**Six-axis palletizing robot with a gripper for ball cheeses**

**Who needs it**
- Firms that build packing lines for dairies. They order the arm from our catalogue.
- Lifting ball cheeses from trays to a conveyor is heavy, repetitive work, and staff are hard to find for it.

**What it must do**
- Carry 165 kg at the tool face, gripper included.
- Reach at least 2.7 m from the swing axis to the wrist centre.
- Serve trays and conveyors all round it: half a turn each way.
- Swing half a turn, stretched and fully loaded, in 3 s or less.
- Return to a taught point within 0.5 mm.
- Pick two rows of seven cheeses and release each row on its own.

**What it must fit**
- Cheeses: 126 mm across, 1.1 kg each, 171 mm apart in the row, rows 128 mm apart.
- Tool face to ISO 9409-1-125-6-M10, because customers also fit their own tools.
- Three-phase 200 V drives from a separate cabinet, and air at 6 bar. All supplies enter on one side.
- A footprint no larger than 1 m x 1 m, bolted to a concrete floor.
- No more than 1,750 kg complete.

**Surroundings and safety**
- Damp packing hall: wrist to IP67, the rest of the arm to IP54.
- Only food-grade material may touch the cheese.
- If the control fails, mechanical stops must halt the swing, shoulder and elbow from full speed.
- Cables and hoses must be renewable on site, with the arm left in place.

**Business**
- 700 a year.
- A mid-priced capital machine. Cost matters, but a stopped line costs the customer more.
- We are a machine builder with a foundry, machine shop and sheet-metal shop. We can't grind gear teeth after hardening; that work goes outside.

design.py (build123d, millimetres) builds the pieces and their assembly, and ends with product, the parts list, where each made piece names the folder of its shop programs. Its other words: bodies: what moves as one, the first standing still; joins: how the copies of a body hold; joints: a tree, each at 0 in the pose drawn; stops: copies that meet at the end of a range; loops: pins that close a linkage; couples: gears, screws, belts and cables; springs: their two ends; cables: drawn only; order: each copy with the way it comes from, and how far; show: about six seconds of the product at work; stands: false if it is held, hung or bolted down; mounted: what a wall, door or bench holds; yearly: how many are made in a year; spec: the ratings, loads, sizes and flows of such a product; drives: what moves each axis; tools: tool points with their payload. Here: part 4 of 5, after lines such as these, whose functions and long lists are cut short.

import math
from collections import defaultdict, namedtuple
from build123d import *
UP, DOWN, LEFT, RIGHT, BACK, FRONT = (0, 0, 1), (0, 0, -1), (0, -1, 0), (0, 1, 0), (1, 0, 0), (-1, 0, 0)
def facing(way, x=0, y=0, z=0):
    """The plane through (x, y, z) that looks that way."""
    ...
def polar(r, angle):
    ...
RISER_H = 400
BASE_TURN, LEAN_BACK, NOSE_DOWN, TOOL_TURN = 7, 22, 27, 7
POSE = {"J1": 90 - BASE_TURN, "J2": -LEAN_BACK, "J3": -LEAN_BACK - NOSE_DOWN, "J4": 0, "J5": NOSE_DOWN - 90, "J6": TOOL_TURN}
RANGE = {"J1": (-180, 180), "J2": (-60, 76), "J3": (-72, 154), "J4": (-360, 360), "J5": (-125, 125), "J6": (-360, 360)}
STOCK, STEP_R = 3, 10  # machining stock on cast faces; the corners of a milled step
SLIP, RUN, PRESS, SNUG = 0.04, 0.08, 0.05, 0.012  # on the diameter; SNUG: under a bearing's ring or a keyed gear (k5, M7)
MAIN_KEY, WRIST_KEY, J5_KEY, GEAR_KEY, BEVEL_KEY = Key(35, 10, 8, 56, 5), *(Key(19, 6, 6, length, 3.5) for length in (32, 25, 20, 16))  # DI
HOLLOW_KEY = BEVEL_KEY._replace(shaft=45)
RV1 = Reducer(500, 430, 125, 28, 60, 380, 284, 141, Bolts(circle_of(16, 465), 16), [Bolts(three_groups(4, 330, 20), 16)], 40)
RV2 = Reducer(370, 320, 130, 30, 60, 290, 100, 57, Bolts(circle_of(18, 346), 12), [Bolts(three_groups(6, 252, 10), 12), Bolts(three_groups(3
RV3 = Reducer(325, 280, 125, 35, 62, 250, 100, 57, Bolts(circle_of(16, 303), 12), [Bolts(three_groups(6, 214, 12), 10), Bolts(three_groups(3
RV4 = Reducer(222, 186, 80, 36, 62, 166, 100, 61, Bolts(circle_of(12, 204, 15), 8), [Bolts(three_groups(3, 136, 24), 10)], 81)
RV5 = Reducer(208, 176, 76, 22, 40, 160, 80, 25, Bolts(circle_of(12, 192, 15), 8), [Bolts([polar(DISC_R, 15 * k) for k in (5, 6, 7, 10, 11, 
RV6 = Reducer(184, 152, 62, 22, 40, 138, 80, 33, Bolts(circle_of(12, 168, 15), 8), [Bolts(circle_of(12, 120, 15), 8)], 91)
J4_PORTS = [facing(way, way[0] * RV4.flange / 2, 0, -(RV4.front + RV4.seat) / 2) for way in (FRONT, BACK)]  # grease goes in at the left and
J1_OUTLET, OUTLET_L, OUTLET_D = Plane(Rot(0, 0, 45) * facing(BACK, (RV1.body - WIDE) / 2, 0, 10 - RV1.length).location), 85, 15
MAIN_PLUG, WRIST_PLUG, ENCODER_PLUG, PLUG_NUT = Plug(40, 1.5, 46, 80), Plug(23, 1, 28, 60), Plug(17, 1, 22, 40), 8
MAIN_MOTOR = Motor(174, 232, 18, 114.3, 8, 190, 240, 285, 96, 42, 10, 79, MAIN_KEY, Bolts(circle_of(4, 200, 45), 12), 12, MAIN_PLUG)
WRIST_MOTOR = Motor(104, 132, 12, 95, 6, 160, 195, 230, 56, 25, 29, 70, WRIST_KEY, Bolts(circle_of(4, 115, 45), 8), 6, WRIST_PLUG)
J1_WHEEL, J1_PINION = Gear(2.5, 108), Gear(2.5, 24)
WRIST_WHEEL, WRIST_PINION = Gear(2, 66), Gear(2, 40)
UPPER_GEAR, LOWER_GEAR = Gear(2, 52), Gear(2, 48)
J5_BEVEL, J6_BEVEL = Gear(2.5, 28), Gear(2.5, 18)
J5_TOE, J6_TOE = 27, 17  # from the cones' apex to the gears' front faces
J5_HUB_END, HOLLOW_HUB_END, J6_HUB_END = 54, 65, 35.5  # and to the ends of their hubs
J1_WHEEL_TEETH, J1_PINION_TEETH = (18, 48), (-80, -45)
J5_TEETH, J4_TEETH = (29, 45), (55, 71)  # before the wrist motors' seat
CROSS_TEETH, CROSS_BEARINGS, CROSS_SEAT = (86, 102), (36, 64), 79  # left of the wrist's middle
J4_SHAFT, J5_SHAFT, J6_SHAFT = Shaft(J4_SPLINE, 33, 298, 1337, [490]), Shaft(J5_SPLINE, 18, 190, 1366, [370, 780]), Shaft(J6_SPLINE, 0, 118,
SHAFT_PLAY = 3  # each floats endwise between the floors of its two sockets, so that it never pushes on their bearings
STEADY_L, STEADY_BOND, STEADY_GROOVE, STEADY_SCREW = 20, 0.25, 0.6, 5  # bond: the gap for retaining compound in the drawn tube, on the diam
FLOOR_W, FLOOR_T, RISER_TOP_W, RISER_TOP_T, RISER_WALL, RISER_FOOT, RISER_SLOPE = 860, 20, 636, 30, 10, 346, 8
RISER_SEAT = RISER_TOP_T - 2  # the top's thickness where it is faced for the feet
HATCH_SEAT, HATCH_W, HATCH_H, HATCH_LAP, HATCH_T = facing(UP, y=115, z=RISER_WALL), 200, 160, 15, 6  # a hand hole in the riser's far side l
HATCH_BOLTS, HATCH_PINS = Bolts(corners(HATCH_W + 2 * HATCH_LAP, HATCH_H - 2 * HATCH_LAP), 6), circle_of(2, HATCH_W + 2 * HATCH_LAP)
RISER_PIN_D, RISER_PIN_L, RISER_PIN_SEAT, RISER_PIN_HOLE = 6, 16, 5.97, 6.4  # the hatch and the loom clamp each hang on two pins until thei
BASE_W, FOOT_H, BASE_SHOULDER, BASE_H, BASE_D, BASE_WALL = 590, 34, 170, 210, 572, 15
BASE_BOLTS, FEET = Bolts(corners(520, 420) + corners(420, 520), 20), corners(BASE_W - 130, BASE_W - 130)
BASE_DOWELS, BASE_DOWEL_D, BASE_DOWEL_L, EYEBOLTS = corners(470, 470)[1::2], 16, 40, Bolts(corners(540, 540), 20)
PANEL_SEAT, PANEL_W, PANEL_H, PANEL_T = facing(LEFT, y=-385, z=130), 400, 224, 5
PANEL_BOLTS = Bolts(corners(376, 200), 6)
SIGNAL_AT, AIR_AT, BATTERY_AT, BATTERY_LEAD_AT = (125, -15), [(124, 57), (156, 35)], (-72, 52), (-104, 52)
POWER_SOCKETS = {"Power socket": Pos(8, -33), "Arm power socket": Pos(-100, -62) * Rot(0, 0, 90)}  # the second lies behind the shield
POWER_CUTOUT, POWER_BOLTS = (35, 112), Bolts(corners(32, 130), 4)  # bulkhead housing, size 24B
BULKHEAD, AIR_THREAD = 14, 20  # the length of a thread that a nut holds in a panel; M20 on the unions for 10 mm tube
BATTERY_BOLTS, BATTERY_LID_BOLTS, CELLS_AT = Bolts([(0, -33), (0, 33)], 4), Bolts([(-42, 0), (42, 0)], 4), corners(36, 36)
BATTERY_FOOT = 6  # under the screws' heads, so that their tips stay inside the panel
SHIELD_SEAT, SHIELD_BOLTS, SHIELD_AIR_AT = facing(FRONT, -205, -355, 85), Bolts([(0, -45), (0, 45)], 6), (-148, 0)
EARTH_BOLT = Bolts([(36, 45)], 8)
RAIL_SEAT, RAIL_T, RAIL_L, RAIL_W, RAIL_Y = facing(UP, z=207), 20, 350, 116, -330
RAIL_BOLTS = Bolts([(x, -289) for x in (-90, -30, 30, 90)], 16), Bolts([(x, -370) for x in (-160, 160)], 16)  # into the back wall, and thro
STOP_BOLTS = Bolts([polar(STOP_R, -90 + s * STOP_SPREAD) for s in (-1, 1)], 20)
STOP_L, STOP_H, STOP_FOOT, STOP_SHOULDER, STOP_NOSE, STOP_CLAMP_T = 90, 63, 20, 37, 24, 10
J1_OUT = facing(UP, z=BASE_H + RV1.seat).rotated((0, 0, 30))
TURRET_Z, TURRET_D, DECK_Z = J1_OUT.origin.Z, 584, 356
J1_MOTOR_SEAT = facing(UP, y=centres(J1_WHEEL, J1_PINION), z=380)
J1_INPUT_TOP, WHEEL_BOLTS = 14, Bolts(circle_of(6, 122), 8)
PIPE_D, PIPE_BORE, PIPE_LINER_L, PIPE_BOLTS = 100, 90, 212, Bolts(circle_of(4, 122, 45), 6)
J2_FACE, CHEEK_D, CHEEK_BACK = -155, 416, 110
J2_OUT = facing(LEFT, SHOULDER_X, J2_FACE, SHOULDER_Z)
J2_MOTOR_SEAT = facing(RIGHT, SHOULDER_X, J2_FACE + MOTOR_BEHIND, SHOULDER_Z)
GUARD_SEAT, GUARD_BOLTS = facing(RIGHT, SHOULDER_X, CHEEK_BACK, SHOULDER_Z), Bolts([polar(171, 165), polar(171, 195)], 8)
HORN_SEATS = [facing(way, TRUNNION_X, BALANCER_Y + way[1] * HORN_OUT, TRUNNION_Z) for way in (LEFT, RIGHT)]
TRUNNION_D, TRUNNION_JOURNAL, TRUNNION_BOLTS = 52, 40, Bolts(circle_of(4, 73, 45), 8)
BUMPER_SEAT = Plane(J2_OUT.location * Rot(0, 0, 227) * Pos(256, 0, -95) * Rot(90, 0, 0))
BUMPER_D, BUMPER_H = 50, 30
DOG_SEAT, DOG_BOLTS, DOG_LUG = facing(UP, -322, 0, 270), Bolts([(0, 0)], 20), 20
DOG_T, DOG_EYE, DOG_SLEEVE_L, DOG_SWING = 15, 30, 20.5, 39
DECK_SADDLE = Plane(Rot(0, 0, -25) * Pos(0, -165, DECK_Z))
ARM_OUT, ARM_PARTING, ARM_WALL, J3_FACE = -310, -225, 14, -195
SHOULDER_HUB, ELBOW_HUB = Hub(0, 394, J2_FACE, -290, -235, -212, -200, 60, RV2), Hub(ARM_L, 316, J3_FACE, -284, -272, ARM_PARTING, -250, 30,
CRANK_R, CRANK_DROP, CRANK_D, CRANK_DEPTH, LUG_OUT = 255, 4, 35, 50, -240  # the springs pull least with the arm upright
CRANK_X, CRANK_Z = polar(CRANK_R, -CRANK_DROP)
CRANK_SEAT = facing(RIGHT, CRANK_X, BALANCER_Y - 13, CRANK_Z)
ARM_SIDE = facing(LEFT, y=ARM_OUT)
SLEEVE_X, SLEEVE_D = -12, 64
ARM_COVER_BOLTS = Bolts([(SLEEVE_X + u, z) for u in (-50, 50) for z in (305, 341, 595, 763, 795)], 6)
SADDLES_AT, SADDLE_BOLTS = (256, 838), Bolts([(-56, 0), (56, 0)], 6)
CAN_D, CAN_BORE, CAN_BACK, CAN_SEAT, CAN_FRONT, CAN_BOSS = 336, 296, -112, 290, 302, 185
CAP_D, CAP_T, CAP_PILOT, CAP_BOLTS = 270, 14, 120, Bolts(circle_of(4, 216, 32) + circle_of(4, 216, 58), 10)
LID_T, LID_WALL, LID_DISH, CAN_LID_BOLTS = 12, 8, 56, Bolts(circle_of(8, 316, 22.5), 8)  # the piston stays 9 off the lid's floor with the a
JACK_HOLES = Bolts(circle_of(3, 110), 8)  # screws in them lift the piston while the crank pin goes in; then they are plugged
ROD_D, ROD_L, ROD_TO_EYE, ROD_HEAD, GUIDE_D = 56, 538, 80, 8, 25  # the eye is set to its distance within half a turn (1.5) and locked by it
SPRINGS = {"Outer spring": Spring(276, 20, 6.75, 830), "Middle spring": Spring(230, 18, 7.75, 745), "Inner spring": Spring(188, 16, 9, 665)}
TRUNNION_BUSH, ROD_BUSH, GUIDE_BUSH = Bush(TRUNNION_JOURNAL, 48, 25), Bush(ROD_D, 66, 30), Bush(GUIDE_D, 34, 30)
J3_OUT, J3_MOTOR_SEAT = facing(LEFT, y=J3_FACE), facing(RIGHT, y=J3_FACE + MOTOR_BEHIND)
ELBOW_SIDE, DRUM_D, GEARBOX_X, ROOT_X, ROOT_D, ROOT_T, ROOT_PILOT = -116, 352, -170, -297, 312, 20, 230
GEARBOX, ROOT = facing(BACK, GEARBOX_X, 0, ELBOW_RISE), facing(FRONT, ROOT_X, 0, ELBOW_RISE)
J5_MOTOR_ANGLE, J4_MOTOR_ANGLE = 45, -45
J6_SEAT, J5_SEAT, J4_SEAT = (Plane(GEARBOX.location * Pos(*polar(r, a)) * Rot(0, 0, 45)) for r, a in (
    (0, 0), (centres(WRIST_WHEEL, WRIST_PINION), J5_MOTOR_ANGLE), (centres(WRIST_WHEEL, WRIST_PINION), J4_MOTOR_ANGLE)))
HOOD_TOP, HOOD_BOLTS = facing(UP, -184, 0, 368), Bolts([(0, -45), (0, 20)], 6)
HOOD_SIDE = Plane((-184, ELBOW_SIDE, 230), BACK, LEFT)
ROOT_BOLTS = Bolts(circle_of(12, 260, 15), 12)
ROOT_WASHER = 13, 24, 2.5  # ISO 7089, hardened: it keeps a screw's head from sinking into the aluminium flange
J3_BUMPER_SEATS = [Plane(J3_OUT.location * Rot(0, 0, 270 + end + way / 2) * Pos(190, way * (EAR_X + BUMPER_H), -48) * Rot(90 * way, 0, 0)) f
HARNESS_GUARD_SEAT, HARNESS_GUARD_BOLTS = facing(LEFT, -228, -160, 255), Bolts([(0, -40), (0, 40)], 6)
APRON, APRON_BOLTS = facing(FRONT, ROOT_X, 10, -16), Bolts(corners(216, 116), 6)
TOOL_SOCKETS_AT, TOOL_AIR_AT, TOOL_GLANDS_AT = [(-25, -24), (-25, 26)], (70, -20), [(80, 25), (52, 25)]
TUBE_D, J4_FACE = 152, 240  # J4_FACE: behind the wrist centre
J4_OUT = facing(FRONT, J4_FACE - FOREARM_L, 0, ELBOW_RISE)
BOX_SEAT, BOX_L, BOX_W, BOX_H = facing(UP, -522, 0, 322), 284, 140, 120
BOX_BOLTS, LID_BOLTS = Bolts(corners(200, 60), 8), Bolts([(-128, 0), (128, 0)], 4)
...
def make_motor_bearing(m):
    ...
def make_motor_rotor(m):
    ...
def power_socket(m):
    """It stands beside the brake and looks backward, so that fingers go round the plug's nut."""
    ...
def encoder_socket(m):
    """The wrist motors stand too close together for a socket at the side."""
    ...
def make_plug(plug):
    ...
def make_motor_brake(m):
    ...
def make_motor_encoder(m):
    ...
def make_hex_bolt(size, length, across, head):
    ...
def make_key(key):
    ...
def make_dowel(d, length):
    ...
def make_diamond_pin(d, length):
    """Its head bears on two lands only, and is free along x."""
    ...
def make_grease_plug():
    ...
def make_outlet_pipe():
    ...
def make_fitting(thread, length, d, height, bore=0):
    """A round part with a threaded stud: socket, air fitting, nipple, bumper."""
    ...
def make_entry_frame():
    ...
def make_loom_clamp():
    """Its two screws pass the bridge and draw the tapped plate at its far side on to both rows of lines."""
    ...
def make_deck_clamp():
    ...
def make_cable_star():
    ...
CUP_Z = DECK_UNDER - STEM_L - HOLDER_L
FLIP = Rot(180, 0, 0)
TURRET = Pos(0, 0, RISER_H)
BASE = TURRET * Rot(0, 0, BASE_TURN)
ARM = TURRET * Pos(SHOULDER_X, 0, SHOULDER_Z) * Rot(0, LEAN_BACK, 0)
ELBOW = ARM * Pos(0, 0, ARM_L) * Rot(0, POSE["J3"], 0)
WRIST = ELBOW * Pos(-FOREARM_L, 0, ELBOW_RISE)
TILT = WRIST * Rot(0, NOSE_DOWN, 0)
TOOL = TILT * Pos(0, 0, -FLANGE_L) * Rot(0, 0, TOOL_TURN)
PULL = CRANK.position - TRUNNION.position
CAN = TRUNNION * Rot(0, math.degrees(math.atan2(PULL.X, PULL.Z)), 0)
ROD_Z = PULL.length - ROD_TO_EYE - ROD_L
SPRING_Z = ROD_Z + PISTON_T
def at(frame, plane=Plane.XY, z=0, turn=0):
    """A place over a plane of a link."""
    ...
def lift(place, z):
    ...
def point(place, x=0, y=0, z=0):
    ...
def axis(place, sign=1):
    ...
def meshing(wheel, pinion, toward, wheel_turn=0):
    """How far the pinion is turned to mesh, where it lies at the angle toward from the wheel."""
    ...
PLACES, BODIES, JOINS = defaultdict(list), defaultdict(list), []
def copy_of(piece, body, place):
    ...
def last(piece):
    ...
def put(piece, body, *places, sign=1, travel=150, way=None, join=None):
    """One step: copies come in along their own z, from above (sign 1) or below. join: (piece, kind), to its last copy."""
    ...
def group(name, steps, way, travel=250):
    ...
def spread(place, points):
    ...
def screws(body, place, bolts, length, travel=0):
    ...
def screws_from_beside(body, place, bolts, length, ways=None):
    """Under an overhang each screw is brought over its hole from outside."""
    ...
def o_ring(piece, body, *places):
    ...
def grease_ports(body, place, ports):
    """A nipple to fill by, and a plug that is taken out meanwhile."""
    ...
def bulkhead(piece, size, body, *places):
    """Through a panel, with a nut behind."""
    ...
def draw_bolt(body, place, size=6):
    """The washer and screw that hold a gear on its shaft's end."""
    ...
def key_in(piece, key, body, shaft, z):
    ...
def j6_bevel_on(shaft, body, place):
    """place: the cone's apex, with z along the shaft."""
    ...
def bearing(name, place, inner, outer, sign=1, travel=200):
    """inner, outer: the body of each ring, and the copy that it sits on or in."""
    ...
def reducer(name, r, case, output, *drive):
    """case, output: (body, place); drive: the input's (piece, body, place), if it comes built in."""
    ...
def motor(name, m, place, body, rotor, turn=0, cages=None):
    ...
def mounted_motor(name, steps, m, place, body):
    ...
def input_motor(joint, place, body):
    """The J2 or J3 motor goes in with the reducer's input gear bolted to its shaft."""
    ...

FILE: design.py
J1_MOTOR, J2_MOTOR, J3_MOTOR = at(TURRET, J1_MOTOR_SEAT), at(TURRET, J2_MOTOR_SEAT, turn=-90), at(ELBOW, J3_MOTOR_SEAT, turn=-90)
J4_CLOCK, J5_CLOCK = -90, 180  # their power plugs lie under the hood's right side
J4_MOTOR, J5_MOTOR, J6_MOTOR = at(ELBOW, J4_SEAT, turn=J4_CLOCK), at(ELBOW, J5_SEAT, turn=J5_CLOCK), at(ELBOW, J6_SEAT)
SHAFTS = at(WRIST, facing(BACK))  # z runs from the wrist centre back along the forearm
UPPER_TURN = NOSE_DOWN + 180 / J6_BEVEL.teeth
LOWER_TURN = meshing(UPPER_GEAR, LOWER_GEAR, -90, UPPER_TURN)
UPPER_CROSS, LOWER_CROSS = at(TILT, facing(LEFT), turn=UPPER_TURN), at(TILT, facing(LEFT, z=-CROSS_DROP), turn=LOWER_TURN)
PANEL, TOOL_PANEL, BOX = at(BASE, PANEL_SEAT, STOCK + PANEL_T), at(ELBOW, APRON, PANEL_T), at(ELBOW, BOX_SEAT)
RISER_WALLS = [Rot(0, 0, BASE_TURN + turn) * Pos(0, -RISER_FOOT, FLOOR_T) * Rot(90 - RISER_SLOPE, 0, 0) for turn in (0, 90, 180, 270)]
LOOM, HATCH = at(BASE, LOOM_SEAT), at(RISER_WALLS[2], HATCH_SEAT)


def riser_steps():
    floor, (round_pin, diamond_pin) = Rot(0, 0, BASE_TURN), spread(lift(BASE, -BASE_DOWEL_L / 2), BASE_DOWELS)
    pins = lambda seat, points, piece: put("Riser pin", "base", *spread(lift(seat, -RISER_WALL), points), travel=20, join=(piece, "press"))
    steps = [put("Floor plate", "base", floor), put("Clamp bridge", "base", LOOM * Pos(0, FLOOR_T - LOOM_Z, -RISER_WALL), way=UP, join=("Floor plate", "weld")),
             pins(LOOM, LOOM_PINS, "Clamp bridge")]
    walls = []
    for piece, place in zip(("Riser side", "Riser side", "Riser back", "Riser side"), RISER_WALLS):  # MAG fillet welds
        steps.append(put(piece, "base", place, join=("Floor plate", "weld")))
        walls.append(last(piece))
        JOINS.append([last(piece), "Riser top-1", "weld"])
    JOINS.extend([wall, neighbour, "weld"] for wall, neighbour in zip(walls, walls[1:] + walls[:1]))
    return steps + [put("Riser top", "base", lift(BASE, -RISER_SEAT)), pins(HATCH, HATCH_PINS, "Riser back"),
                    put("Base dowel", "base", round_pin, travel=40, join=("Riser top", "press")),
                    put("Base diamond pin", "base", diamond_pin * Rot(0, 0, -45), travel=40, join=("Riser top", "press"))]  # free by 0.2 toward the other pin


def saddle_steps(body, seat, length, star=None):
    """A liner, with a cable star at that place in it, and the saddle over it."""
    liner = [put("Saddle liner", body, at(seat, facing(LEFT), -LINER_L / 2), way=axis(seat), travel=80)]
    if star is not None:
        liner = group("lined star", [*liner, put("Cable star", body, star, sign=-1, travel=40, join=("Saddle liner", "clamp"))], axis(seat), 80)
    return [*liner, put("Cable saddle", body, seat), screws(body, lift(seat, SHEET), SADDLE_BOLTS, length, 150)]


def swing_steps():
    case, out = at(BASE, z=TURRET_Z), at(TURRET, J1_OUT)
    gear, deck = at(TURRET, z=TURRET_Z + J1_INPUT_TOP), at(TURRET, z=DECK_Z)
    pipe = [put("Cable pipe", "turret", deck), o_ring(f"Spigot O-ring {PIPE_D}", "turret", *(lift(deck, z) for z in PIPE_SEALS)),
            put("Pipe liner", "turret", deck, travel=230, join=("Cable pipe", "press"))]
    rail = at(BASE, RAIL_SEAT)
    clamp = lift(rail, -STOP_CLAMP_T)
    under = clamp * Rot(0, 180, 0)
    stop = [put("Stop rail", "base", rail), put("J1 stop", "base", lift(rail, RAIL_T)), put("Stop clamp", "base", clamp, sign=-1),
            put("Stop washer", "base", *spread(under, STOP_BOLTS.points)), screws("base", lift(under, 5), STOP_BOLTS, 55),
            put("Stop flap", "base", *(rail * place for place in FLAPS_AT), travel=60, join=("Stop rail", "glue"))]
    bench = [put("Base", "base", BASE), *group("J1 stop set", stop, UP), *(screws("base", lift(rail, RAIL_T), bolts, 45) for bolts in RAIL_BOLTS),
             *group("J1 reducer", reducer("J1", RV1, ("base", case), ("turret", out), ("J1 reducer input", "J1 input", at(TURRET, z=TURRET_Z))), UP),
             screws("base", lift(case, -RV1.front), RV1.case, 55),
             put("Outlet pipe", "base", at(case, J1_OUTLET)), put("Grease plug", "base", at(case, J1_OUTLET, OUTLET_L), travel=12),
             put("Centre gear", "J1 input", gear), screws("J1 input", lift(gear, J1_WHEEL_TEETH[1] - 10), WHEEL_BOLTS, 50),
             put("Turret", "turret", TURRET), screws("turret", lift(out, -RV1.length) * FLIP, RV1.out[0], 150),
             *group("sealed pipe", pipe, UP, 230), screws("turret", lift(deck, 8), PIPE_BOLTS, 16)]
    return [*group("pedestal", bench, UP), *screws_from_beside("base", lift(BASE, FOOT_H), BASE_BOLTS, 65),
            put("J1 stop dog", "stop dog", at(TURRET, DOG_SEAT), way=FRONT), put("Dog sleeve", "turret", at(TURRET, DOG_SEAT), travel=20),
            put("Dog bolt", "turret", at(TURRET, DOG_SEAT, DOG_SLEEVE_L), travel=42),
            *(put("Bumper", "turret", at(TURRET, seat), travel=20) for seat in (BUMPER_SEAT, REAR_BUMPER_SEAT)),
            *grease_ports("turret", deck, J1_PORTS), *grease_ports("turret", at(TURRET, J2_MOTOR_SEAT, -2), CHEEK_PORTS),
            *saddle_steps("turret", at(TURRET, DECK_SADDLE), 10, sections(ARM_BUNDLE, RING_SIDE)[-len(SLEEVE_WAY) - 1][1].location),
            put("Deck clamp", "turret", at(TURRET, DECK_CLAMP), travel=60), screws("turret", at(TURRET, DECK_CLAMP, DECK_CLAMP_H), DECK_CLAMP_BOLTS, 60)]


def hub_screws(hub, lengths):
    return [*(screws("lower arm", at(ARM, hub_plane(hub, hub.seat)), bolts, length) for bolts, length in zip(hub.reducer.out, lengths)),
            put("Grease plug", "lower arm", at(ARM, hub_plane(hub, hub.ribs - 5)))]


def shoulder_steps():
    case, out = at(TURRET, J2_OUT), at(ARM, hub_plane(SHOULDER_HUB, J2_FACE))
    return [*group("J2 reducer", reducer("J2", RV2, ("turret", case), ("lower arm", out)), LEFT),
            screws("turret", lift(case, -RV2.front), RV2.case, 45),
            put("Lower arm", "lower arm", ARM, way=LEFT, travel=300), *hub_screws(SHOULDER_HUB, (65, 70)),
            *input_motor("J2", J2_MOTOR, "turret")]


def balancer_steps():
    rod_at, cap, back, eye = lift(CAN, ROD_Z), lift(CAN, CAN_FRONT), lift(CAN, CAN_BACK) * FLIP, lift(CAN, PULL.length)
    nose = [put("Balancer cap", "can", cap), put("Rod bush", "can", lift(cap, ROD_BUSH_Z), join=("Balancer cap", "press")),
            put("Rod wiper", "can", lift(cap, WIPER_Z), join=("Balancer cap", "press")), put("Grease nipple", "can", at(cap, ROD_PORT), travel=12)]
    plunger = [put("Balancer rod", "rod", rod_at), put("Guide bush", "rod", lift(rod_at, GUIDE_BUSH.length) * FLIP, join=("Balancer rod", "press")),
               put("Piston", "rod", rod_at, travel=ROD_L, join=("Balancer rod", "press"))]
    lid = [put("Balancer lid", "can", back), put("Guide rod", "can", lift(CAN, CAN_BACK - LID_DISH)), *draw_bolt("can", lift(back, LID_DISH + LID_WALL), 12)]
    bench = [put("Balancer can", "can", CAN),
             *(put("Trunnion bush", "can", at(CAN, seat, -TRUNNION_BUSH.length), join=("Balancer can", "press")) for seat in CAN_SEATS),
             *group("balancer nose", nose, axis(CAN)), screws("can", lift(cap, CAP_T), CAP_BOLTS, 25),
             *(put(spring, "can", lift(CAN, SPRING_Z), sign=-1, travel=500) for spring in SPRINGS),
             *group("plunger", plunger, axis(back), 600),  # held in by a press until the lid is on
             *group("rod eye", [put("Rod end", "rod", eye), put("Rod nut", "rod", lift(eye, -ROD_TO_EYE), sign=-1)], axis(CAN)),
             *group("balancer back", lid, axis(back), 300), screws("can", lift(back, LID_T), CAN_LID_BOLTS, 25)]
    steps, lug = group("balancer", bench, axis(CAN, -1), 700), at(ARM, facing(LEFT, CRANK_X, LUG_OUT, CRANK_Z))
    for seat in HORN_SEATS:
        steps += [put("Trunnion pin", "turret", at(TURRET, seat)), screws("turret", at(TURRET, seat, 7), TRUNNION_BOLTS, 20),
                  put("Grease nipple", "turret", at(TURRET, seat, 14), travel=12)]
    return steps + [put("Crank pin", "lower arm", at(ARM, CRANK_SEAT), travel=90), put("Washer M12", "lower arm", lug), screws("lower arm", lift(lug, 4), one(12), 130),
                    put("Grease plug", "can", *spread(lift(back, LID_DISH + LID_WALL), JACK_HOLES.points), travel=12)]

def swing_motor_steps():
    turn = meshing(J1_WHEEL, J1_PINION, 90)
    shaft = J1_MOTOR * Rot(0, 0, turn)
    bench = [*motor("Main", MAIN_MOTOR, J1_MOTOR, "turret", "J1 rotor", turn), put("J1 pinion", "J1 rotor", shaft, sign=-1),
             *draw_bolt("J1 rotor", lift(shaft, J1_PINION_TEETH[0]) * FLIP, 12)]
    return mounted_motor("J1 motor", bench, MAIN_MOTOR, J1_MOTOR, "turret")


def elbow_steps():
    case, out = at(ELBOW, J3_OUT), at(ARM, hub_plane(ELBOW_HUB, J3_FACE))
    gears = at(ELBOW, GEARBOX) * FLIP
    j5_wheel, j4_wheel, root = ("J5 shaft", "J5 wheel-1"), ("J4 shaft", "J4 wheel-1"), ("forearm", "Root sleeve-1")
    j5_set = [put("J5 wheel", "J5 shaft", gears), bearing("6008", lift(gears, REAR_BEARING), j5_wheel, ("forearm", "Elbow housing-1"), sign=-1),
              bearing("6008", lift(gears, MIDDLE_BEARING), j5_wheel, j4_wheel)]
    j4_set = [put("J4 wheel", "J4 shaft", gears), bearing("6012", lift(gears, SLEEVE_BEARING), j4_wheel, root), put("Wheel spacer", "J4 shaft", gears),
              bearing("6012", lift(gears, ROOT_BEARING), j4_wheel, root)]
    tube = [put("Forearm", "forearm", ELBOW), o_ring("Forearm O-ring", "forearm", at(ELBOW, ROOT, sum(ROOT_GROOVE) / 2)),
            put("Root sleeve", "forearm", at(ELBOW, ROOT), sign=-1), screws("forearm", at(ELBOW, ROOT, ROOT_SLEEVE_FACE) * FLIP, ROOT_SLEEVE_BOLTS, 20),
            put("Wave spring", "forearm", at(ELBOW, ROOT, ROOT_FLOOR - WAVE_H), sign=-1)]
    bench = [put("Elbow housing", "forearm", ELBOW),
             *group("J3 reducer", reducer("J3", RV3, ("forearm", case), ("lower arm", out)), LEFT), screws("forearm", lift(case, -RV3.front), RV3.case, 45),
             *grease_ports("forearm", at(ELBOW, J3_MOTOR_SEAT, -2), DRUM_PORTS), *grease_ports("forearm", at(ELBOW, GEARBOX, -1), GEARBOX_PORTS),
             *(put("Bumper", "forearm", at(ELBOW, seat), travel=20) for seat in J3_BUMPER_SEATS),
             *group("J5 wheel set", j5_set, axis(gears)), *group("J4 wheel set", j4_set, axis(gears)), *group("sealed tube", tube, axis(gears)),
             put("Root washer", "forearm", *spread(at(ELBOW, ROOT, ROOT_T), ROOT_BOLTS.points), travel=10),
             screws("forearm", at(ELBOW, ROOT, ROOT_T + ROOT_WASHER[2]), ROOT_BOLTS, 40)]
    steps = [*group("upper arm", bench, RIGHT), *hub_screws(ELBOW_HUB, (70, 75))]
    for joint, place, angle, clock in (("J4", J4_MOTOR, J4_MOTOR_ANGLE, J4_CLOCK), ("J5", J5_MOTOR, J5_MOTOR_ANGLE, J5_CLOCK)):
        rotor, turn = f"{joint} rotor", meshing(WRIST_WHEEL, WRIST_PINION, angle) - 45 - clock
        shaft = place * Rot(0, 0, turn)
        pinion = shaft * FLIP if joint == "J5" else lift(shaft, -J5_TEETH[0] - J4_TEETH[1])  # the same pinion, turned end for end
        bench = [*motor("Wrist", WRIST_MOTOR, place, "forearm", rotor, turn, "J5 motor cages" if joint == "J5" else None),
                 put("Wrist pinion", rotor, pinion, way=axis(gears)), *draw_bolt(rotor, lift(shaft, -J4_TEETH[1]) * FLIP)]
        steps += mounted_motor(f"{joint} motor", bench, WRIST_MOTOR, place, "forearm")
    bench = [*motor("Wrist", WRIST_MOTOR, J6_MOTOR, "forearm", "J6 shaft", -45), put("J6 coupling", "J6 shaft", gears),
             put("Set screw", "J6 shaft", at(gears, COUPLING_SCREW, -0.51), travel=10)]
    steps += mounted_motor("J6 motor", bench, WRIST_MOTOR, J6_MOTOR, "forearm")
    return steps + input_motor("J3", J3_MOTOR, "forearm")


def drive_shaft_steps(name, shaft, bush):
    place = lift(SHAFTS, shaft.start + SHAFT_PLAY / 2)
    bench = [put(name, name, place)]
    for z, sign in zip(shaft.steadies, (-1, 1)):
        bench += [put(bush, name, lift(place, z - STEADY_L / 2), sign=sign, travel=520, join=(name, "glue")),
                  put("Set screw", name, at(place, facing(RIGHT, y=shaft.bore / 2 - STEADY_GROOVE, z=z), STEADY_SCREW), travel=10)]
    return group(name + " set", bench, axis(SHAFTS, -1), shaft.end - shaft.start + 60)


def roll_steps():
    nose, ahead = at(ELBOW, J4_OUT), axis(SHAFTS, -1)
    return [*drive_shaft_steps("J4 shaft", J4_SHAFT, "Outer steady bush"),
            *group("J4 reducer", reducer("J4", RV4, ("forearm", nose), ("wrist", nose), ("J4 reducer input", "J4 shaft", nose)), ahead),
            screws("forearm", lift(nose, -RV4.front), RV4.case, 40),
            *(put(piece, "forearm", at(nose, port), travel=12) for piece, port in zip(("Grease nipple", "Grease plug"), J4_PORTS)),
            put("Wrist collar", "wrist", nose), screws("wrist", lift(nose, J4_FACE - NECK_FACE - 12), RV4.out[0], 35),
            *drive_shaft_steps("J5 shaft", J5_SHAFT, "Inner steady bush"), put("J6 shaft", "J6 shaft", lift(SHAFTS, J6_SHAFT.start + SHAFT_PLAY / 2), sign=-1, travel=1350)]


def cross_shaft_set(body, place, seat):
    steps = [put("Cross shaft", body, place)]
    steps += [bearing("6205", lift(place, z), (body, last("Cross shaft")), seat, sign) for z, sign in zip(CROSS_BEARINGS, (-1, 1))]
    return group(body + " set", [*steps, *j6_bevel_on("Cross shaft", body, place), key_in("Gear key", GEAR_KEY, body, place, CROSS_KEY)], axis(place))


def cross_gear_steps(gear, body, place, link, floor, length):
    """The retainer on its link, with screws of that length; then the gear."""
    return [put("Bearing retainer", link, floor), screws(link, lift(floor, SHEET), RETAINER_BOLTS, length, 80),
            put(gear, body, place, join=("Cross shaft", "press")), *draw_bolt(body, lift(place, CROSS_TEETH[1]))]


def cross_steps():
    lower, upper, side = "lower cross shaft", "upper cross shaft", at(WRIST, CROSS_SIDE)
    steps = [*cross_shaft_set(lower, LOWER_CROSS, ("tilt", "Tilt housing-1")),
             *cross_gear_steps("Lower gear", lower, LOWER_CROSS, "tilt", at(TILT, facing(LEFT, z=-CROSS_DROP), CROSS_SEAT), 8)]
    sleeve = [put("Cross sleeve", "wrist", side), o_ring(f"Spigot O-ring {CROSS_SEAL[0]}", "wrist", lift(side, CROSS_GLAND)),
              *cross_shaft_set(upper, UPPER_CROSS, ("wrist", "Cross sleeve-1"))]
    # The seal goes in over the sleeve before the lower gear stands in its way.
    return [*group("cross cartridge", sleeve, axis(side)), put("Gear case seal", "tilt", lift(side, CROSS_SEAL_Z), join=("Tilt housing", "press")), *steps,
            *cross_gear_steps("Upper gear", upper, UPPER_CROSS, "wrist", lift(side, CROSS_SEAT), 40)]


def wrist_steps():
    j5_shaft, carrier = ("J5 shaft", "J5 bevel shaft-1"), ("wrist", "Pinion carrier-1")
    inner = [put("J6 bevel shaft", "J6 shaft", SHAFTS), bearing("6904", lift(SHAFTS, J6_BEARING), ("J6 shaft", "J6 bevel shaft-1"), j5_shaft, sign=-1),
             *j6_bevel_on("J6 bevel shaft", "J6 shaft", SHAFTS)]
    pinions = [put("J5 bevel shaft", "J5 shaft", SHAFTS), put("Shim 45", "J5 shaft", lift(SHAFTS, HOLLOW_HUB_END), sign=-1),
               key_in("Bevel key", HOLLOW_KEY, "J5 shaft", SHAFTS, HOLLOW_KEY_Z), put("Hollow bevel gear", "J5 shaft", SHAFTS, sign=-1, join=("J5 bevel shaft", "press")),
               put("Set screw", "J5 shaft", at(SHAFTS, HOLLOW_SCREW, 5), travel=10), bearing("6008", lift(SHAFTS, CARRIER_BEARINGS[0]), j5_shaft, carrier),
               put("Pinion carrier", "wrist", SHAFTS, travel=200), bearing("6008", lift(SHAFTS, CARRIER_BEARINGS[1]), j5_shaft, carrier),
               put("Circlip", "J5 shaft", lift(SHAFTS, CLIP_Z)), o_ring("Carrier O-ring", "wrist", *(lift(SHAFTS, z) for z in RIM_SEALS)),
               put("Needle cage", "J6 needle cage", lift(SHAFTS, CAGE_Z), sign=-1), *group("J6 pinion", inner, axis(SHAFTS, -1))]
    half = 180 / J5_BEVEL.teeth
    case5, input5, bevel5 = at(TILT, J5_OUT), at(WRIST, J5_OUT, turn=-half), at(WRIST, facing(RIGHT), turn=half)
    bend = [*reducer("J5", RV5, ("tilt", case5), ("wrist", at(WRIST, J5_OUT)), ("J5 reducer input", "J5 input", input5)), put("Shim 19", "J5 input", lift(bevel5, J5_HUB_END), sign=-1),
            key_in("J5 key", J5_KEY, "J5 input", input5, J5_KEY_Z), put("J5 bevel gear", "J5 input", bevel5, sign=-1, join=("J5 reducer input", "press")),
            *draw_bolt("J5 input", lift(bevel5, J5_TOE) * FLIP)]
    turn = 180 / J6_BEVEL.teeth - LOWER_TURN
    case6, input6, bevel6 = at(TILT, J6_OUT), at(TILT, J6_OUT, turn=turn), at(TILT, facing(DOWN, z=-CROSS_DROP), turn=turn)
    flange, cap, cover = at(TILT, J6_OUT, turn=-TOOL_TURN), lift(case5, -RV5.seat) * FLIP, at(TILT, COVER_SEAT, GASKET_SHUT)
    spin = [*reducer("J6", RV6, ("tilt", case6), ("tool", flange), ("J6 reducer input", "J6 input", input6)), *j6_bevel_on("J6 reducer input", "J6 input", bevel6)]
    neck = [put("Wrist body", "wrist", WRIST), *group("bevel pinions", pinions, axis(SHAFTS)), screws("wrist", lift(SHAFTS, RIM_BACK), CARRIER_BOLTS, 20)]
    # The neck is bolted on before the tilt housing stands over its screws.
    return [*group("wrist neck", neck, axis(SHAFTS, -1)), *screws_from_beside("wrist", at(WRIST, facing(FRONT, NECK_BACK)), NECK_BOLTS, 35),
            put("Tilt housing", "tilt", TILT, way=DOWN, travel=250),
            put("Wrist dowel", "wrist", at(WRIST, facing(RIGHT, y=J5_FACE), -DISC_DOWEL_L / 2) * Pos(*DISC_DOWEL), join=("Wrist body", "press")),
            put("Friction foil", "wrist", at(WRIST, facing(RIGHT, y=J5_FACE), -FOIL_T)),
            *group("J5 reducer", bend, RIGHT), put("J5 cap", "tilt", cap), screws("tilt", lift(cap, J5_CAP_T), RV5.case, 70),
            put("Grease nipple", "tilt", cap * Pos(*J5_CAP_PORT, J5_CAP_T + 5), travel=12), put("Grease plug", "wrist", at(WRIST, J5_OUTLET), travel=12),
            *screws_from_beside("wrist", at(WRIST, facing(LEFT, y=DISC_BACK)), DISC_BOLTS, 25, [*DISC_BOLTS.points[:7], polar(1, 190), *[polar(1, -35)] * 3]),
            put("Key hole plug", "tilt", *spread(at(TILT, facing(LEFT), CROSS_SEAT - 2), KEY_HOLE.points), travel=50),
            *group("J6 reducer", spin, DOWN), screws("tilt", lift(case6, -RV6.front), J6_CASE_BOLTS, 30), *grease_ports("tilt", at(TILT, J6_PORT_SEAT), J6_PORTS),
            *cross_steps(),
            put("Wrist gasket", "tilt", at(TILT, COVER_SEAT)), put("Wrist cover", "tilt", cover), screws("tilt", lift(cover, COVER_T), COVER_BOLTS, 16),
            *grease_ports("tilt", lift(cover, COVER_T), COVER_PORTS),
            put("Tool flange", "tool", flange), screws("tool", lift(flange, TOOL_FLANGE_T - 9), RV6.out[0], 20)]


def loom_steps():
    """The clamp and its screws go in through the hand hole, with J1 in the middle of its range."""
    off = Vector(axis(LOOM))
    over_bridge = [list(off * RISER_WALL), [0, 0, 2 * LOOM_CLAMP_W], list(-off * (RISER_FOOT + 2 * LOOM_CLAMP_H))]
    return [{"put": [copy_of("Loom clamp", "base", LOOM)], "path": over_bridge}, screws("base", lift(LOOM, -RISER_WALL) * FLIP, LOOM_BOLTS, 60, RISER_FOOT + 60),
            put("Riser hatch", "base", HATCH), screws("base", lift(HATCH, HATCH_T), HATCH_BOLTS, 16)]


def panel_steps():
    battery, shield = PANEL * Pos(*BATTERY_AT), at(BASE, SHIELD_SEAT, PANEL_T)
    lower = [put("Base panel", "base", lift(PANEL, -PANEL_T)), *(put(socket, "base", PANEL * place) for socket, place in POWER_SOCKETS.items()),
             *(screws("base", lift(PANEL * place, 4), POWER_BOLTS, 8) for place in POWER_SOCKETS.values()),
             *bulkhead("Encoder socket", 40, "base", PANEL * Pos(*SIGNAL_AT)), *bulkhead("Air fitting", AIR_THREAD, "base", *spread(PANEL, AIR_AT)),
             put("Battery case", "base", battery), screws("base", lift(battery, BATTERY_FOOT), BATTERY_BOLTS, 10, 75)]
    upper = [put("Tool panel", "forearm", at(ELBOW, APRON)), *bulkhead("Signal socket", 25, "forearm", *spread(TOOL_PANEL, TOOL_SOCKETS_AT)),
             *bulkhead("Air fitting", AIR_THREAD, "forearm", TOOL_PANEL * Pos(*TOOL_AIR_AT)), *bulkhead("Cable gland", 12, "forearm", *spread(TOOL_PANEL, TOOL_GLANDS_AT))]
    return [put("Entry frame", "base", at(BASE, FRAME_SEAT)), screws("base", at(BASE, FRAME_SEAT, FRAME_T), FRAME_BOLTS, 16, 100),
            *group("base sockets", lower, axis(PANEL)), screws("base", PANEL, PANEL_BOLTS, 16), put("Cell", "base", *spread(lift(battery, 3), CELLS_AT)),
            put("Battery lid", "base", lift(battery, 65)), screws("base", lift(battery, 70), BATTERY_LID_BOLTS, 16),
            put("Plug shield", "base", at(BASE, SHIELD_SEAT), travel=60), screws("base", shield, SHIELD_BOLTS, 12),
            *bulkhead("Air fitting", AIR_THREAD, "base", shield * Pos(*SHIELD_AIR_AT)),
            put("Earth lug", "base", at(BASE, SHIELD_SEAT) * Pos(*EARTH_BOLT.points[0]), travel=20), screws("base", at(BASE, SHIELD_SEAT, 2), EARTH_BOLT, 12),
            *group("tool sockets", upper, axis(TOOL_PANEL), 60), screws("forearm", TOOL_PANEL, APRON_BOLTS, 12)]


def dress_steps():
    side = at(ARM, ARM_SIDE)
    saddles, inlet = spread(side, [(SLEEVE_X, z) for z in SADDLES_AT]), lift(sections(ARM_BUNDLE, RING_SIDE)[-1][1].location, 8)
    hood = [put("Motor hood", "forearm", ELBOW), put("Hood gland", "forearm", inlet, sign=-1, travel=20), put("Hood gland nut", "forearm", lift(inlet, HOOD_T), travel=20)]
    boards, valve, clinched = spread(BOX, BOARDS_AT), BOX * Pos(*VALVE_AT), ("Box tray", "press")
    tray = [put("Box tray", "forearm", BOX), put("Standoff", "forearm", *(board * Pos(*p) for board in boards for p in BOARD_BOLTS.points), sign=-1, travel=15, join=clinched),
            put("Clinch nut", "forearm", *spread(valve * FLIP, VALVE_BOLTS.points), *spread(lift(BOX, BOX_H - 2 * SHEET) * FLIP, LID_BOLTS.points), travel=10, join=clinched)]
    return [put("Motor guard", "turret", TURRET, way=RIGHT), screws("turret", at(TURRET, GUARD_SEAT, GUARD_T), GUARD_BOLTS, 16),
            put("Arm cover", "lower arm", side), screws("lower arm", lift(side, SHEET), ARM_COVER_BOLTS, 12),
            *(step for place in saddles for step in saddle_steps("lower arm", place, 12)),
            *group("glanded hood", hood, axis(ELBOW), 330), *(screws("forearm", at(ELBOW, seat, HOOD_T), HOOD_BOLTS, 12) for seat in (HOOD_TOP, HOOD_SIDE)),
            put("Harness guard", "forearm", ELBOW, way=LEFT), screws("forearm", at(ELBOW, HARNESS_GUARD_SEAT, HOOD_T), HARNESS_GUARD_BOLTS, 12),
            *group("clinched tray", tray, axis(BOX)), screws("forearm", lift(BOX, SHEET), BOX_BOLTS, 16), put("Box grommet", "forearm", at(BOX, BOX_BACK), travel=12),
            put("Hose gland", "forearm", at(BOX, BOX_FRONT)), put("Lock nut M32", "forearm", at(BOX, BOX_FRONT, -SHEET) * FLIP, travel=20),
            put("Tool board", "forearm", *(lift(board, SHEET + BOARD_Z) for board in boards)), *(screws("forearm", lift(board, SHEET + BOARD_Z + BOARD_T), BOARD_BOLTS, 6) for board in boards),
            put("Valve", "forearm", lift(valve, SHEET)), screws("forearm", lift(valve, SHEET + VALVE_H), VALVE_BOLTS, 40),
            put("Box lid", "forearm", BOX), screws("forearm", lift(BOX, BOX_H), LID_BOLTS, 8),
            put("Hose bracket", "forearm", ELBOW), screws("forearm", at(ELBOW, BRACKET_SEAT, BRACKET_T), BRACKET_BOLTS, 20),
            put("Hose clamp", "forearm", at(ELBOW, CLAMP_SEAT)), screws("forearm", at(ELBOW, CLAMP_SEAT, 50), CLAMP_BOLTS, 60)]


def gripper_steps():
    adapter, under, deck = (lift(TOOL, z) for z in (-PLATE_T, HOOD_Z, DECK_UNDER))
    hood, spine = (TOOL * Pos(0, BEAM_Y, z) for z in (HOOD_Z, SPINE_Z))
    head = [put("Adapter plate", "tool", adapter), put("Centring ring", "tool", lift(TOOL, -6)),
            put("Dowel", "tool", TOOL * Pos(TOOL_DOWEL[0], -TOOL_DOWEL[1], -18), join=("Adapter plate", "press")),
            put("Spacer block", "tool", *(adapter * Rot(0, 0, turn) * Pos(-BLOCK_X, 0, -BLOCK_H) for turn in (0, 180)), sign=-1), screws("tool", lift(TOOL, -11), BLOCKS_BOLTS, 30),
            put("Conduit tie", "tool", TOOL * Pos(*TIE_AT)), screws("tool", TOOL * Pos(*TIE_AT, HOOD_T), TIE_BOLTS, 10)]
    steps = [*group("adapter", head, DOWN), screws("tool", adapter * FLIP, TOOL_BOLTS, 35),
             put("Carrier plate", "tool", under, sign=-1, travel=250), screws("tool", lift(under, 11) * FLIP, BLOCKS_BOLTS, 30)]
    left, right = at(TOOL, ADAPTER_SIDES[0]), at(TOOL, ADAPTER_SIDES[1], turn=180)
    inlet = [put("Gland cover", "tool", left), put("Hose gland", "tool", lift(left, SHEET)), put("Lock nut M32", "tool", left * FLIP, travel=20)]
    steps += [*group("conduit inlet", inlet, axis(left), 60), put("Adapter cover", "tool", right, travel=60), *(screws("tool", lift(side, SHEET), ADAPTER_COVER_BOLTS, 10) for side in (left, right))]
    beam = [put("Spine", "tool", spine), put("Middle hood", "tool", hood)]
    for turn in (0, 180):  # TIG corner welds
        end = hood * Rot(0, 0, turn)
        beam += [*group(f"hood end {turn}", [put("End hood", "tool", end), put("Hood hip", "tool", end, sign=-1, travel=200, join=("End hood", "weld"))], UP),
                 screws("tool", end, END_HOOD_BOLTS, 10)]
    for seat in STRAP_SEATS:
        beam += [put("Seam strap", "tool", at(hood, seat, -SHEET - PANEL_T), way=DOWN), screws("tool", at(hood, seat), STRAP_BOLTS, 8)]
    stems, top = lift(deck, -STEM_L), lift(deck, DECK_T)
    row = [put("Deck", "tool", deck), put("Stem", "tool", *spread(lift(stems, -STEM_SOCKET), HEADS_AT), sign=-1),
           put("Ejector", "tool", *spread(top, HEADS_AT)), put("Cup holder", "tool", *spread(stems, HEADS_AT), sign=-1),
           *(put(cup, "tool", *spread(lift(TOOL, CUP_Z), places), sign=-1) for cup, places in (("Suction cup", CUPS_AT), ("Idle suction cup", IDLE_CUPS_AT)))]
    for piece, places in (("Manifold", MANIFOLDS_AT), ("Sensor box", SENSOR_BOXES_AT)):
        row += [put(piece, "tool", *(top * place for place in places)), *(screws("tool", lift(top * place, PORTS_H), MANIFOLD_BOLTS, 30) for place in places)]
    return steps + [*group("beam", beam, DOWN), screws("tool", lift(hood, PLATE_T), SPINE_BOLTS, 40), put("Post", "tool", *spread(spine * FLIP, POSTS.points)),
                    *group("cup row", row, DOWN), put("Stainless screw M12x25", "tool", *spread(deck * Pos(0, BEAM_Y) * FLIP, POSTS.points), travel=30), put("Cheese", "tool", *spread(lift(TOOL, CHEESE_Z), CUPS_AT), sign=-1)]


# ================================================================ cables
def route(*stations):
    """Stations (body, place, x, y, z), with a direction in that place's frame where it matters, as (body, point, direction)."""
    return [(s[0], Vector(point(s[1], *s[2:5])), (Vector(point(s[1], *s[5])) - s[1].position).normalized() if len(s) > 5 else None) for s in stations]


def smoothed(run):
    """Gives each free station the direction between its neighbours."""
    chords = [(b[1] - a[1]).normalized() for a, b in zip(run, run[1:])]
    return [(body, spot, sum(chords[max(k - 1, 0):k + 1], Vector()).normalized() if way is None else way) for k, (body, spot, way) in enumerate(run)]


def sections(bundle, side=(1, 1)):
    """A bundle's cross sections, one carried on from the other without twist. side: where the angles in the first one count from."""
    side, planes = Vector(side), []
    for body, spot, way in smoothed(bundle):
        side = (side - way * side.dot(way)).normalized()
        planes.append((body, Plane(spot, side, way)))
    return planes


def strand(bundle, r, angle, side=(1, 1)):
    """One cable of a bundle, r off its middle."""
    return [(body, plane.from_local_coords(polar(r, angle)), plane.z_dir) for body, plane in sections(bundle, side)]


def rounded(r, *corners):
    """Stations (x, y, z, direction) along straight lines through the corners, with bends of radius r."""
    spots = [Vector(p) for p in corners]
    ways = [(b - a).normalized() for a, b in zip(spots, spots[1:])]
    run = [(spots[0], ways[0])]
    for corner, a, b in zip(spots[1:], ways, ways[1:]):
        half = math.radians(a.get_angle(b) / 2)
        back, inward = r * math.tan(half), r / math.cos(half) - r
        run += [(corner - a * back, a), (corner + (b - a).normalized() * inward, a + b), (corner + b * back, b)]
    return [(*spot, tuple(way)) for spot, way in [*run, (spots[-1], ways[-1])]]


def cable(kind, *runs):
    through = smoothed([station for run in runs for station in run])
    return {"d": kind[0], "finish": kind[1], "through": [[body, [round(v, 2) for v in spot], [round(v, 4) for v in way]] for body, spot, way in through]}


def power_plug(body, place, m):
    return route((body, at(place, power_socket(m)), 0, 0, m.plug.length - PLUG_NUT, DOWN))


def encoder_plug(body, place, m):
    return route((body, at(place, encoder_socket(m)), 0, 0, ENCODER_PLUG.length - PLUG_NUT, DOWN))


def on_link(body, place):
    return lambda *stations: route(*((body, place, *s) for s in stations))


def entered(line):
    """From the panel, in an S, through the base's frame."""
    start, held = on_link("base", PANEL)((*line.pin, -BULKHEAD, DOWN)), on_link("base", at(BASE, FRAME_SEAT))((*line.held, FRAME_T, DOWN), (*line.held, -FRAME_DEPTH, DOWN))
    (_, a, way), b = start[0], held[0][1]
    chord = (b - a).normalized()
    return [*start, ("base", (a + b) / 2, chord * 2 * chord.dot(way) - way), *held]

def looped(line):
    """From the base's frame down into the riser, and round and up through the loom clamp."""
    x, row = line.low
    y, r, under = row * LOOM_ROW, LOOP_R + row * LOOM_ROW, LOOM_SEAT.origin.Z - LOOM_CLAMP_W / 2
    loop = rounded(r, (x, LOOP_Y - y, under), (x, LOOP_Y - y, under - r), (x, y, under - r), (x, y, under + LOOM_CLAMP_W))
    return on_link("base", BASE)((*line.drops, -RISER_SEAT, DOWN), *loop[1:])


def twisted(line, onward):
    """From the loom clamp up the J1 axis and through the pipe to its way over the deck. It is twisted evenly, by as much as J1 stands off the middle of its range."""
    twist = POSE["J1"] - sum(RANGE["J1"]) / 2
    low, high = looped(line)[-1][1], onward[0][1].rotate(Axis.Z, -twist)
    mouth = Vector(high.X, high.Y, RISER_H + DECK_Z - PIPE_LINER_L)
    belly = (low + mouth) / 2 + Vector(high.X, high.Y).normalized() * BELLY
    return [(body, spot.rotate(Axis.Z, twist * (spot.Z - low.Z) / (high.Z - low.Z)), None) for body, spot in (("base", belly), ("turret", mouth))] + onward


def sleeve_way():
    """From the cable star in the deck's saddle, along the lower arm, to the hood's gland."""
    deck, arm = on_link("turret", at(TURRET, DECK_SADDLE, SADDLE_H / 2)), on_link("lower arm", ARM)
    beside, (low, high) = ARM_OUT - SADDLE_H / 2, SADDLES_AT
    return (deck((0, 0, 0, LEFT), (0, -16, 0, LEFT)) + on_link("turret", TURRET)((-135, -275, 402), (-200, -345, 482))
            + arm((68, beside, 20), (SLEEVE_X, beside, low - 14, UP), (SLEEVE_X, beside, low + 14, UP), (SLEEVE_X, -306, 341, (0, 1.25, 1)), (SLEEVE_X, -260, 430, UP),
                  (SLEEVE_X, -260, 570, UP), (SLEEVE_X, beside, high - 14, UP), (SLEEVE_X, beside, high + 14, UP), (5, -376, 931), (-7, -478, 977), (-80, -510, 1004), (-170, -444, 1029))
            + on_link("forearm", ELBOW)((-143, -300, 145)) + on_link("forearm", at(ELBOW, HOOD_GLAND))((0, 0, GLAND_OUT, DOWN), (0, 0, 8, DOWN)))


SLEEVE_WAY = sleeve_way()
RING_SIDE = polar(1, BASE_TURN)
ARM_BUNDLE = on_link("turret", TURRET)((9, 0, DECK_Z - 14, UP)) + on_link("turret", at(TURRET, DECK_SADDLE, SADDLE_H / 2))((6, 148, 0), (0, 100, 17, LEFT), (0, STAR_L, 0, LEFT)) + SLEEVE_WAY
ORDER = [*riser_steps(), *swing_steps(), *shoulder_steps(), *balancer_steps(), *swing_motor_steps(), *elbow_steps(), *roll_steps(), *wrist_steps(),
         *panel_steps(), *dress_steps(), *loom_steps(), *gripper_steps()]


def cup_lines():
    """Each row's tubes and leads run in lanes, one above the other, from its manifold and its sensor box to the ejectors."""
    deck, lines = on_link("tool", lift(TOOL, DECK_UNDER + DECK_T)), []
    for y, side in ((0, -1), (SECOND_ROW_Y, 1)):
        for head, port in PORTS_AT.items():
            x, start, tube_y, lead_y = head * CUP_PITCH, PORTS_X + port, y + side * TUBE_LANE, y + side * LEAD_LANE
            high, low = EJECTOR_H + 23 + 7 * max(-head, 0), 46 + 4 * max(-head, 0)
            lane = [(x + math.copysign(45, start - x), tube_y, high)] if abs(x - start) > CUP_PITCH / 2 else []
            lines += [cable(CUP_AIR, deck(*rounded(21, (start, tube_y, PORTS_H), (start, tube_y, high), *lane, (x, y, high), (x, y, EJECTOR_H)))),
                      cable(LEAD, deck(*rounded(11, (-start, lead_y, PORTS_H), (-start, lead_y, low + 4 * len(lane)), (-x, lead_y, low + 4 * len(lane)), (-x, y + side * 13.2, low + 4 * len(lane)))))]
    return lines


def cables():
    panel, turret, clamp = on_link("base", PANEL), on_link("turret", TURRET), on_link("turret", at(TURRET, DECK_CLAMP, DECK_CLAMP_Z))
    base, elbow, apron, box, tilt, tool = on_link("base", BASE), on_link("forearm", ELBOW), on_link("forearm", TOOL_PANEL), on_link("forearm", BOX), on_link("tilt", TILT), on_link("tool", TOOL)
    front_board, rear_board = boards = [on_link("forearm", BOX * Pos(*p, SHEET + BOARD_Z + BOARD_T)) for p in BOARDS_AT]
    adapter = on_link("tool", at(TOOL, ADAPTER_SIDES[0]))
    conduit = (on_link("forearm", at(BOX, BOX_FRONT))((0, 0, 45, UP)) + elbow((-1030, 20, 338), (-1250, 10, 368))
               + on_link("forearm", at(ELBOW, CLAMP_SEAT, 25))((30, 0, 0, FRONT), (-30, 0, 0, FRONT)) + tilt((-70, 40, 190), (-140, 55, 95), (-158, 70, -50), (-112, 92, -185))
               + tool((0, 135, -45), (160, 125, -90), (255, 0, -105), (195, -230, -100), (70, -250, -95)) + adapter((0, 0, SHEET + 45, DOWN)))
    glands = [apron((*p, -BULKHEAD, UP), (*p, 30, UP)) for p in TOOL_GLANDS_AT]
    # The ways on from the hood's gland and from the deck's clamp, in the order of ARM_LINES and TURRET_LINES
    upper = [elbow((-143, -29, 170), (10, 21, 110), (110, 32, 239), (193, 288, 127), (147, 338, 54)) + power_plug("forearm", J3_MOTOR, MAIN_MOTOR),
             elbow((-89, -40, 166), (-8, -12, 135), (85, 50, 80), (130, 140, -75)) + encoder_plug("forearm", J3_MOTOR, MAIN_MOTOR),
             elbow((-41, -56, 223), (64, -108, 269), (172, 34, 198)) + power_plug("forearm", J4_MOTOR, WRIST_MOTOR),
             elbow((-38, -61, 166), (83, -18, 196), (144, 33, 154)) + encoder_plug("forearm", J4_MOTOR, WRIST_MOTOR),
             elbow((12, -58, 222), (91, -105, 211), (152, -68, 196)) + power_plug("forearm", J5_MOTOR, WRIST_MOTOR),
             elbow((-137, -43, 275), (33, -56, 242), (140, 9, 266)) + encoder_plug("forearm", J5_MOTOR, WRIST_MOTOR),
             elbow((56, -73, 180), (135, -101, 168), (164, -94, 230)) + power_plug("forearm", J6_MOTOR, WRIST_MOTOR),
             elbow((-73, -54, 159), (91, -83, 184), (142, -32, 200)) + encoder_plug("forearm", J6_MOTOR, WRIST_MOTOR),
             *(elbow((-148, -52 + 9 * k, 160), (-150, -20 + 9 * k, 50)) + apron((*p, -BULKHEAD, UP)) for k, p in enumerate(TOOL_SOCKETS_AT)),
             elbow((-163, -42, 181), (-117, -4, 63)) + apron((*TOOL_AIR_AT, -BULKHEAD, UP)),
             elbow((-165, -27, 102), (-151, 19, -5)) + glands[0] + elbow((-452, 113, -1), (-465, 140, 160), (-375, 135, 310))
              + box((BOX_L / 2 + 38, 74, 40), (BOX_L / 2, 39, 45, FRONT), (60, 5, 62)) + front_board((BOARD_PLUG_X, 0, 0, DOWN)),
             elbow((-109, -49, 149), (-122, 20, 20)) + glands[1] + elbow((-456, 104, -4), (-471, 132, 160), (-378, 128, 312))
              + box((BOX_L / 2 + 42, 66, 42), (BOX_L / 2, 31, 45, FRONT), (95, 0, 58)) + rear_board((BOARD_PLUG_X, 0, 0, DOWN))]
    lower = [turret((-185, 160, 420), (-160, 230, 542), (-125, 259, 707), (-50, 276, 752)) + power_plug("turret", J1_MOTOR, MAIN_MOTOR),
             turret((-160, 150, 410), (-140, 190, 491), (-106, 247, 614)) + encoder_plug("turret", J1_MOTOR, MAIN_MOTOR),
             turret((-205, 140, 400), (-200, 245, 452), (-165, 344, 562), (-187, 369, 631)) + power_plug("turret", J2_MOTOR, MAIN_MOTOR),
             turret((-185, 125, 420), (-180, 139, 479), (-170, 175, 527)) + encoder_plug("turret", J2_MOTOR, MAIN_MOTOR)]
    lines = [cable(line.kind, entered(line), looped(line), twisted(line, turret((*polar(32, DECK_CLAMP_AT + 1.7 * line.lies), DECK_Z + 4, UP))),
                   clamp((-121, line.lies, 5), (-84, line.lies, 19, BACK), (-DECK_CLAMP_L / 2, line.lies, 0, BACK), (DECK_CLAMP_L / 2, line.lies, 0, BACK)), tail)
             for line, tail in zip(TURRET_LINES, lower)]
    bundle = ARM_BUNDLE + on_link("forearm", at(ELBOW, HOOD_GLAND))((0, 0, -GLAND_IN, DOWN))
    lines += [cable(line.kind, entered(line), looped(line), twisted(line, strand(bundle, BUNDLE_R, line.lies, RING_SIDE)), tail) for line, tail in zip(ARM_LINES, upper)]
    lines += [cable(SLEEVE, SLEEVE_WAY), cable(CONDUIT, conduit),
              cable(AIR, apron((*TOOL_AIR_AT, 28, UP)), elbow((-425, 112, 35), (-440, 135, 160), (-370, 122, 300)),
                    box((BOX_L / 2 + 38, 70, 27), (BOX_L / 2, 35, 35, FRONT), (55, VALVE_AT[1], 20, FRONT))),
              cable(LEAD, panel((*BATTERY_LEAD_AT, 0, DOWN), (-90, 10, -40), (30, 8, -48), (*SIGNAL_AT, -BULKHEAD, UP))),
              cable(EARTH, on_link("base", at(BASE, SHIELD_SEAT))((*EARTH_BOLT.points[0], 10, (0, 1, 0.3))), base((-215, -365, -120), (-160, -380, FLOOR_T - RISER_H, DOWN)))]
    level = ADAPTER_SIDES[0].origin.Z
    inside = on_link("forearm", at(BOX, BOX_FRONT))((0, 0, -12, UP)) + conduit + tool(*rounded(48, (0, -46, level), (0, 4, level), (0, 4, SPINE_Z + 10)))
    inlet = lambda place: on_link("tool", lift(TOOL, DECK_UNDER + DECK_T) * place)((-PORTS_L / 2 - PORT_H, 0, PORTS_H / 2, BACK), (-PORTS_L / 2, 0, PORTS_H / 2, BACK))
    air_feeds = [tool((18, 3, -240), (48, 0, -290), (105, -25, -322)) + inlet(MANIFOLDS_AT[0]), tool((-20, -12, -265), (11, -49, -315), (85, -88, -325)) + inlet(MANIFOLDS_AT[1])]
    signal_feeds = [tool((-35, 1, -262), (-100, -25, -320)) + inlet(SENSOR_BOXES_AT[0]), tool((-24, -27, -275), (-58, -74, -329)) + inlet(SENSOR_BOXES_AT[1])]
    for board, side, air, signal in zip(boards, (-1, 1), air_feeds, signal_feeds):
        lines += [cable(AIR, box((-55, VALVE_AT[1] - 14, 20 + 8 * side, FRONT)), strand(inside, 5.5, -90 * side), air),
                  cable(SIGNAL, board((-BOARD_PLUG_X, 0, 0, UP), (-BOARD_PLUG_X - 18, 16, 34)), strand(inside, 7.5, 90 + 90 * side), signal),
                  cable(LEAD, board((0, BOARD_PLUG_Y, 0, UP), (0, VALVE_AT[1] - VALVE_W / 2 - BOARDS_AT[0][1], 20, RIGHT)))]
    return lines + cup_lines()


def placed(piece, shape):
    return [place * shape for place in PLACES[piece]]


if __name__ == "__main__":
    assembly = Compound(children=[
        *placed("Floor plate", make_floor_plate()),  # Floor plate
        *placed("Riser side", make_riser_side()),  # Riser side
        *placed("Riser back", make_riser_back()),  # Riser back
        *placed("Riser hatch", make_riser_hatch()),  # Riser hatch
        *placed("Clamp bridge", make_clamp_bridge()),  # Clamp bridge
        *placed("Riser pin", make_dowel(RISER_PIN_D, RISER_PIN_L)),  # Riser pin
        *placed("Riser top", make_riser_top()),  # Riser top
        *placed("Cable pipe", make_cable_pipe()),  # Cable pipe
        *placed("Spigot O-ring 100", make_o_ring(RV2.spigot)),  # Spigot O-ring 100
        *placed("Base", make_base()),  # Base
        *placed("Base dowel", make_dowel(BASE_DOWEL_D + SNUG, BASE_DOWEL_L)),  # Base dowel
        *placed("Base diamond pin", make_diamond_pin(BASE_DOWEL_D, BASE_DOWEL_L)),  # Base diamond pin
        *placed("J1 stop", make_j1_stop()),  # J1 stop
        *placed("Stop rail", make_stop_rail()),  # Stop rail
        *placed("Stop clamp", make_stop_clamp()),  # Stop clamp
        *placed("Stop washer", make_ring(21, 45, 5)),  # Stop washer
        *placed("Stop flap", make_stop_flap()),  # Stop flap
        *placed("J1 reducer case", make_reducer_case(RV1)),  # J1 reducer case
        *placed("J1 reducer output", make_reducer_output(RV1)),  # J1 reducer output
        *placed("J1 reducer input", make_j1_input()),  # J1 reducer input
        *placed("J1 oil seal", make_oil_seal(RV1)),  # J1 oil seal
        *placed("J1 main bearing", make_main_bearing(RV1)),  # J1 main bearing
        *placed("J1 O-ring", make_o_ring(RV1.body)),  # J1 O-ring
        *placed("Spigot O-ring 284", make_o_ring(RV1.spigot)),  # Spigot O-ring 284
        *placed("Centre gear", make_centre_gear()),  # Centre gear
        *placed("Turret", make_turret()),  # Turret
        *placed("J1 stop dog", make_j1_stop_dog()),  # J1 stop dog
        *placed("Dog sleeve", make_dog_sleeve()),  # Dog sleeve
        *placed("Dog bolt", make_hex_bolt(DOG_BOLTS.size, 40, 30, 12.5)),  # Dog bolt
        *placed("Bumper", make_fitting(10, 16, BUMPER_D, BUMPER_H)),  # Bumper
        *placed("Grease nipple", make_fitting(8, 8, 11, 12)),  # Grease nipple
        *placed("Grease plug", make_grease_plug()),  # Grease plug
        *placed("Outlet pipe", make_outlet_pipe()),  # Outlet pipe
        *placed("Cable saddle", make_cable_saddle()),  # Cable saddle
        *placed("Saddle liner", make_saddle_liner()),  # Saddle liner
        *placed("Cable star", make_cable_star()),  # Cable star
        *placed("Deck clamp", make_deck_clamp()),  # Deck clamp
        *placed("Entry frame", make_entry_frame()),  # Entry frame
        *placed("Loom clamp", make_loom_clamp()),  # Loom clamp
        *placed("Pipe liner", make_pipe_liner()),  # Pipe liner
        *placed("J2 reducer case", make_reducer_case(RV2)),  # J2 reducer case
        *placed("J2 reducer output", make_reducer_output(RV2)),  # J2 reducer output
        *placed("J2 reducer input", make_main_input()),  # J2 reducer input
        *placed("J2 oil seal", make_oil_seal(RV2)),  # J2 oil seal
        *placed("J2 main bearing", make_main_bearing(RV2)),  # J2 main bearing
        *placed("J2 O-ring", make_o_ring(RV2.body)),  # J2 O-ring
        *placed("Lower arm", make_lower_arm()),  # Lower arm
        *placed("Main motor stator", make_motor_stator(MAIN_MOTOR)),  # Main motor stator
        *placed("Main motor brake", make_motor_brake(MAIN_MOTOR)),  # Main motor brake
        *placed("Main motor encoder", make_motor_encoder(MAIN_MOTOR)),  # Main motor encoder
        *placed("Main motor rotor", make_motor_rotor(MAIN_MOTOR)),  # Main motor rotor
        *placed("Main motor bearing", make_motor_bearing(MAIN_MOTOR)),  # Main motor bearing
        *placed("Main motor O-ring", make_o_ring(MAIN_MOTOR.pilot)),  # Main motor O-ring
        *placed("Main motor key", make_key(MAIN_KEY)),  # Main motor key
        *placed("Main motor plug", make_plug(MAIN_PLUG)),  # Main motor plug
        *placed("Wrist motor plug", make_plug(WRIST_PLUG)),  # Wrist motor plug
        *placed("Encoder plug", make_plug(ENCODER_PLUG)),  # Encoder plug
        *placed("Balancer cap", make_balancer_cap()),  # Balancer cap
        *placed("Rod bush", make_rod_bush()),  # Rod bush
        *placed("Rod wiper", make_ring(ROD_D - RUN, ROD_BUSH.d + PRESS, WIPER_L)),  # Rod wiper
        *placed("Balancer rod", make_balancer_rod()),  # Balancer rod
        *placed("Guide bush", make_guide_bush()),  # Guide bush
        *placed("Piston", make_piston()),  # Piston
        *placed("Balancer lid", make_balancer_lid()),  # Balancer lid
        *placed("Guide rod", make_guide_rod()),  # Guide rod
        *placed("Washer M12", make_ring(13.5, 44, 4)),  # Washer M12
        *placed("Balancer can", make_balancer_can()),  # Balancer can
        *placed("Trunnion bush", make_trunnion_bush()),  # Trunnion bush
        *placed("Outer spring", make_outer_spring()),  # Outer spring
        *placed("Middle spring", make_middle_spring()),  # Middle spring
        *placed("Inner spring", make_inner_spring()),  # Inner spring
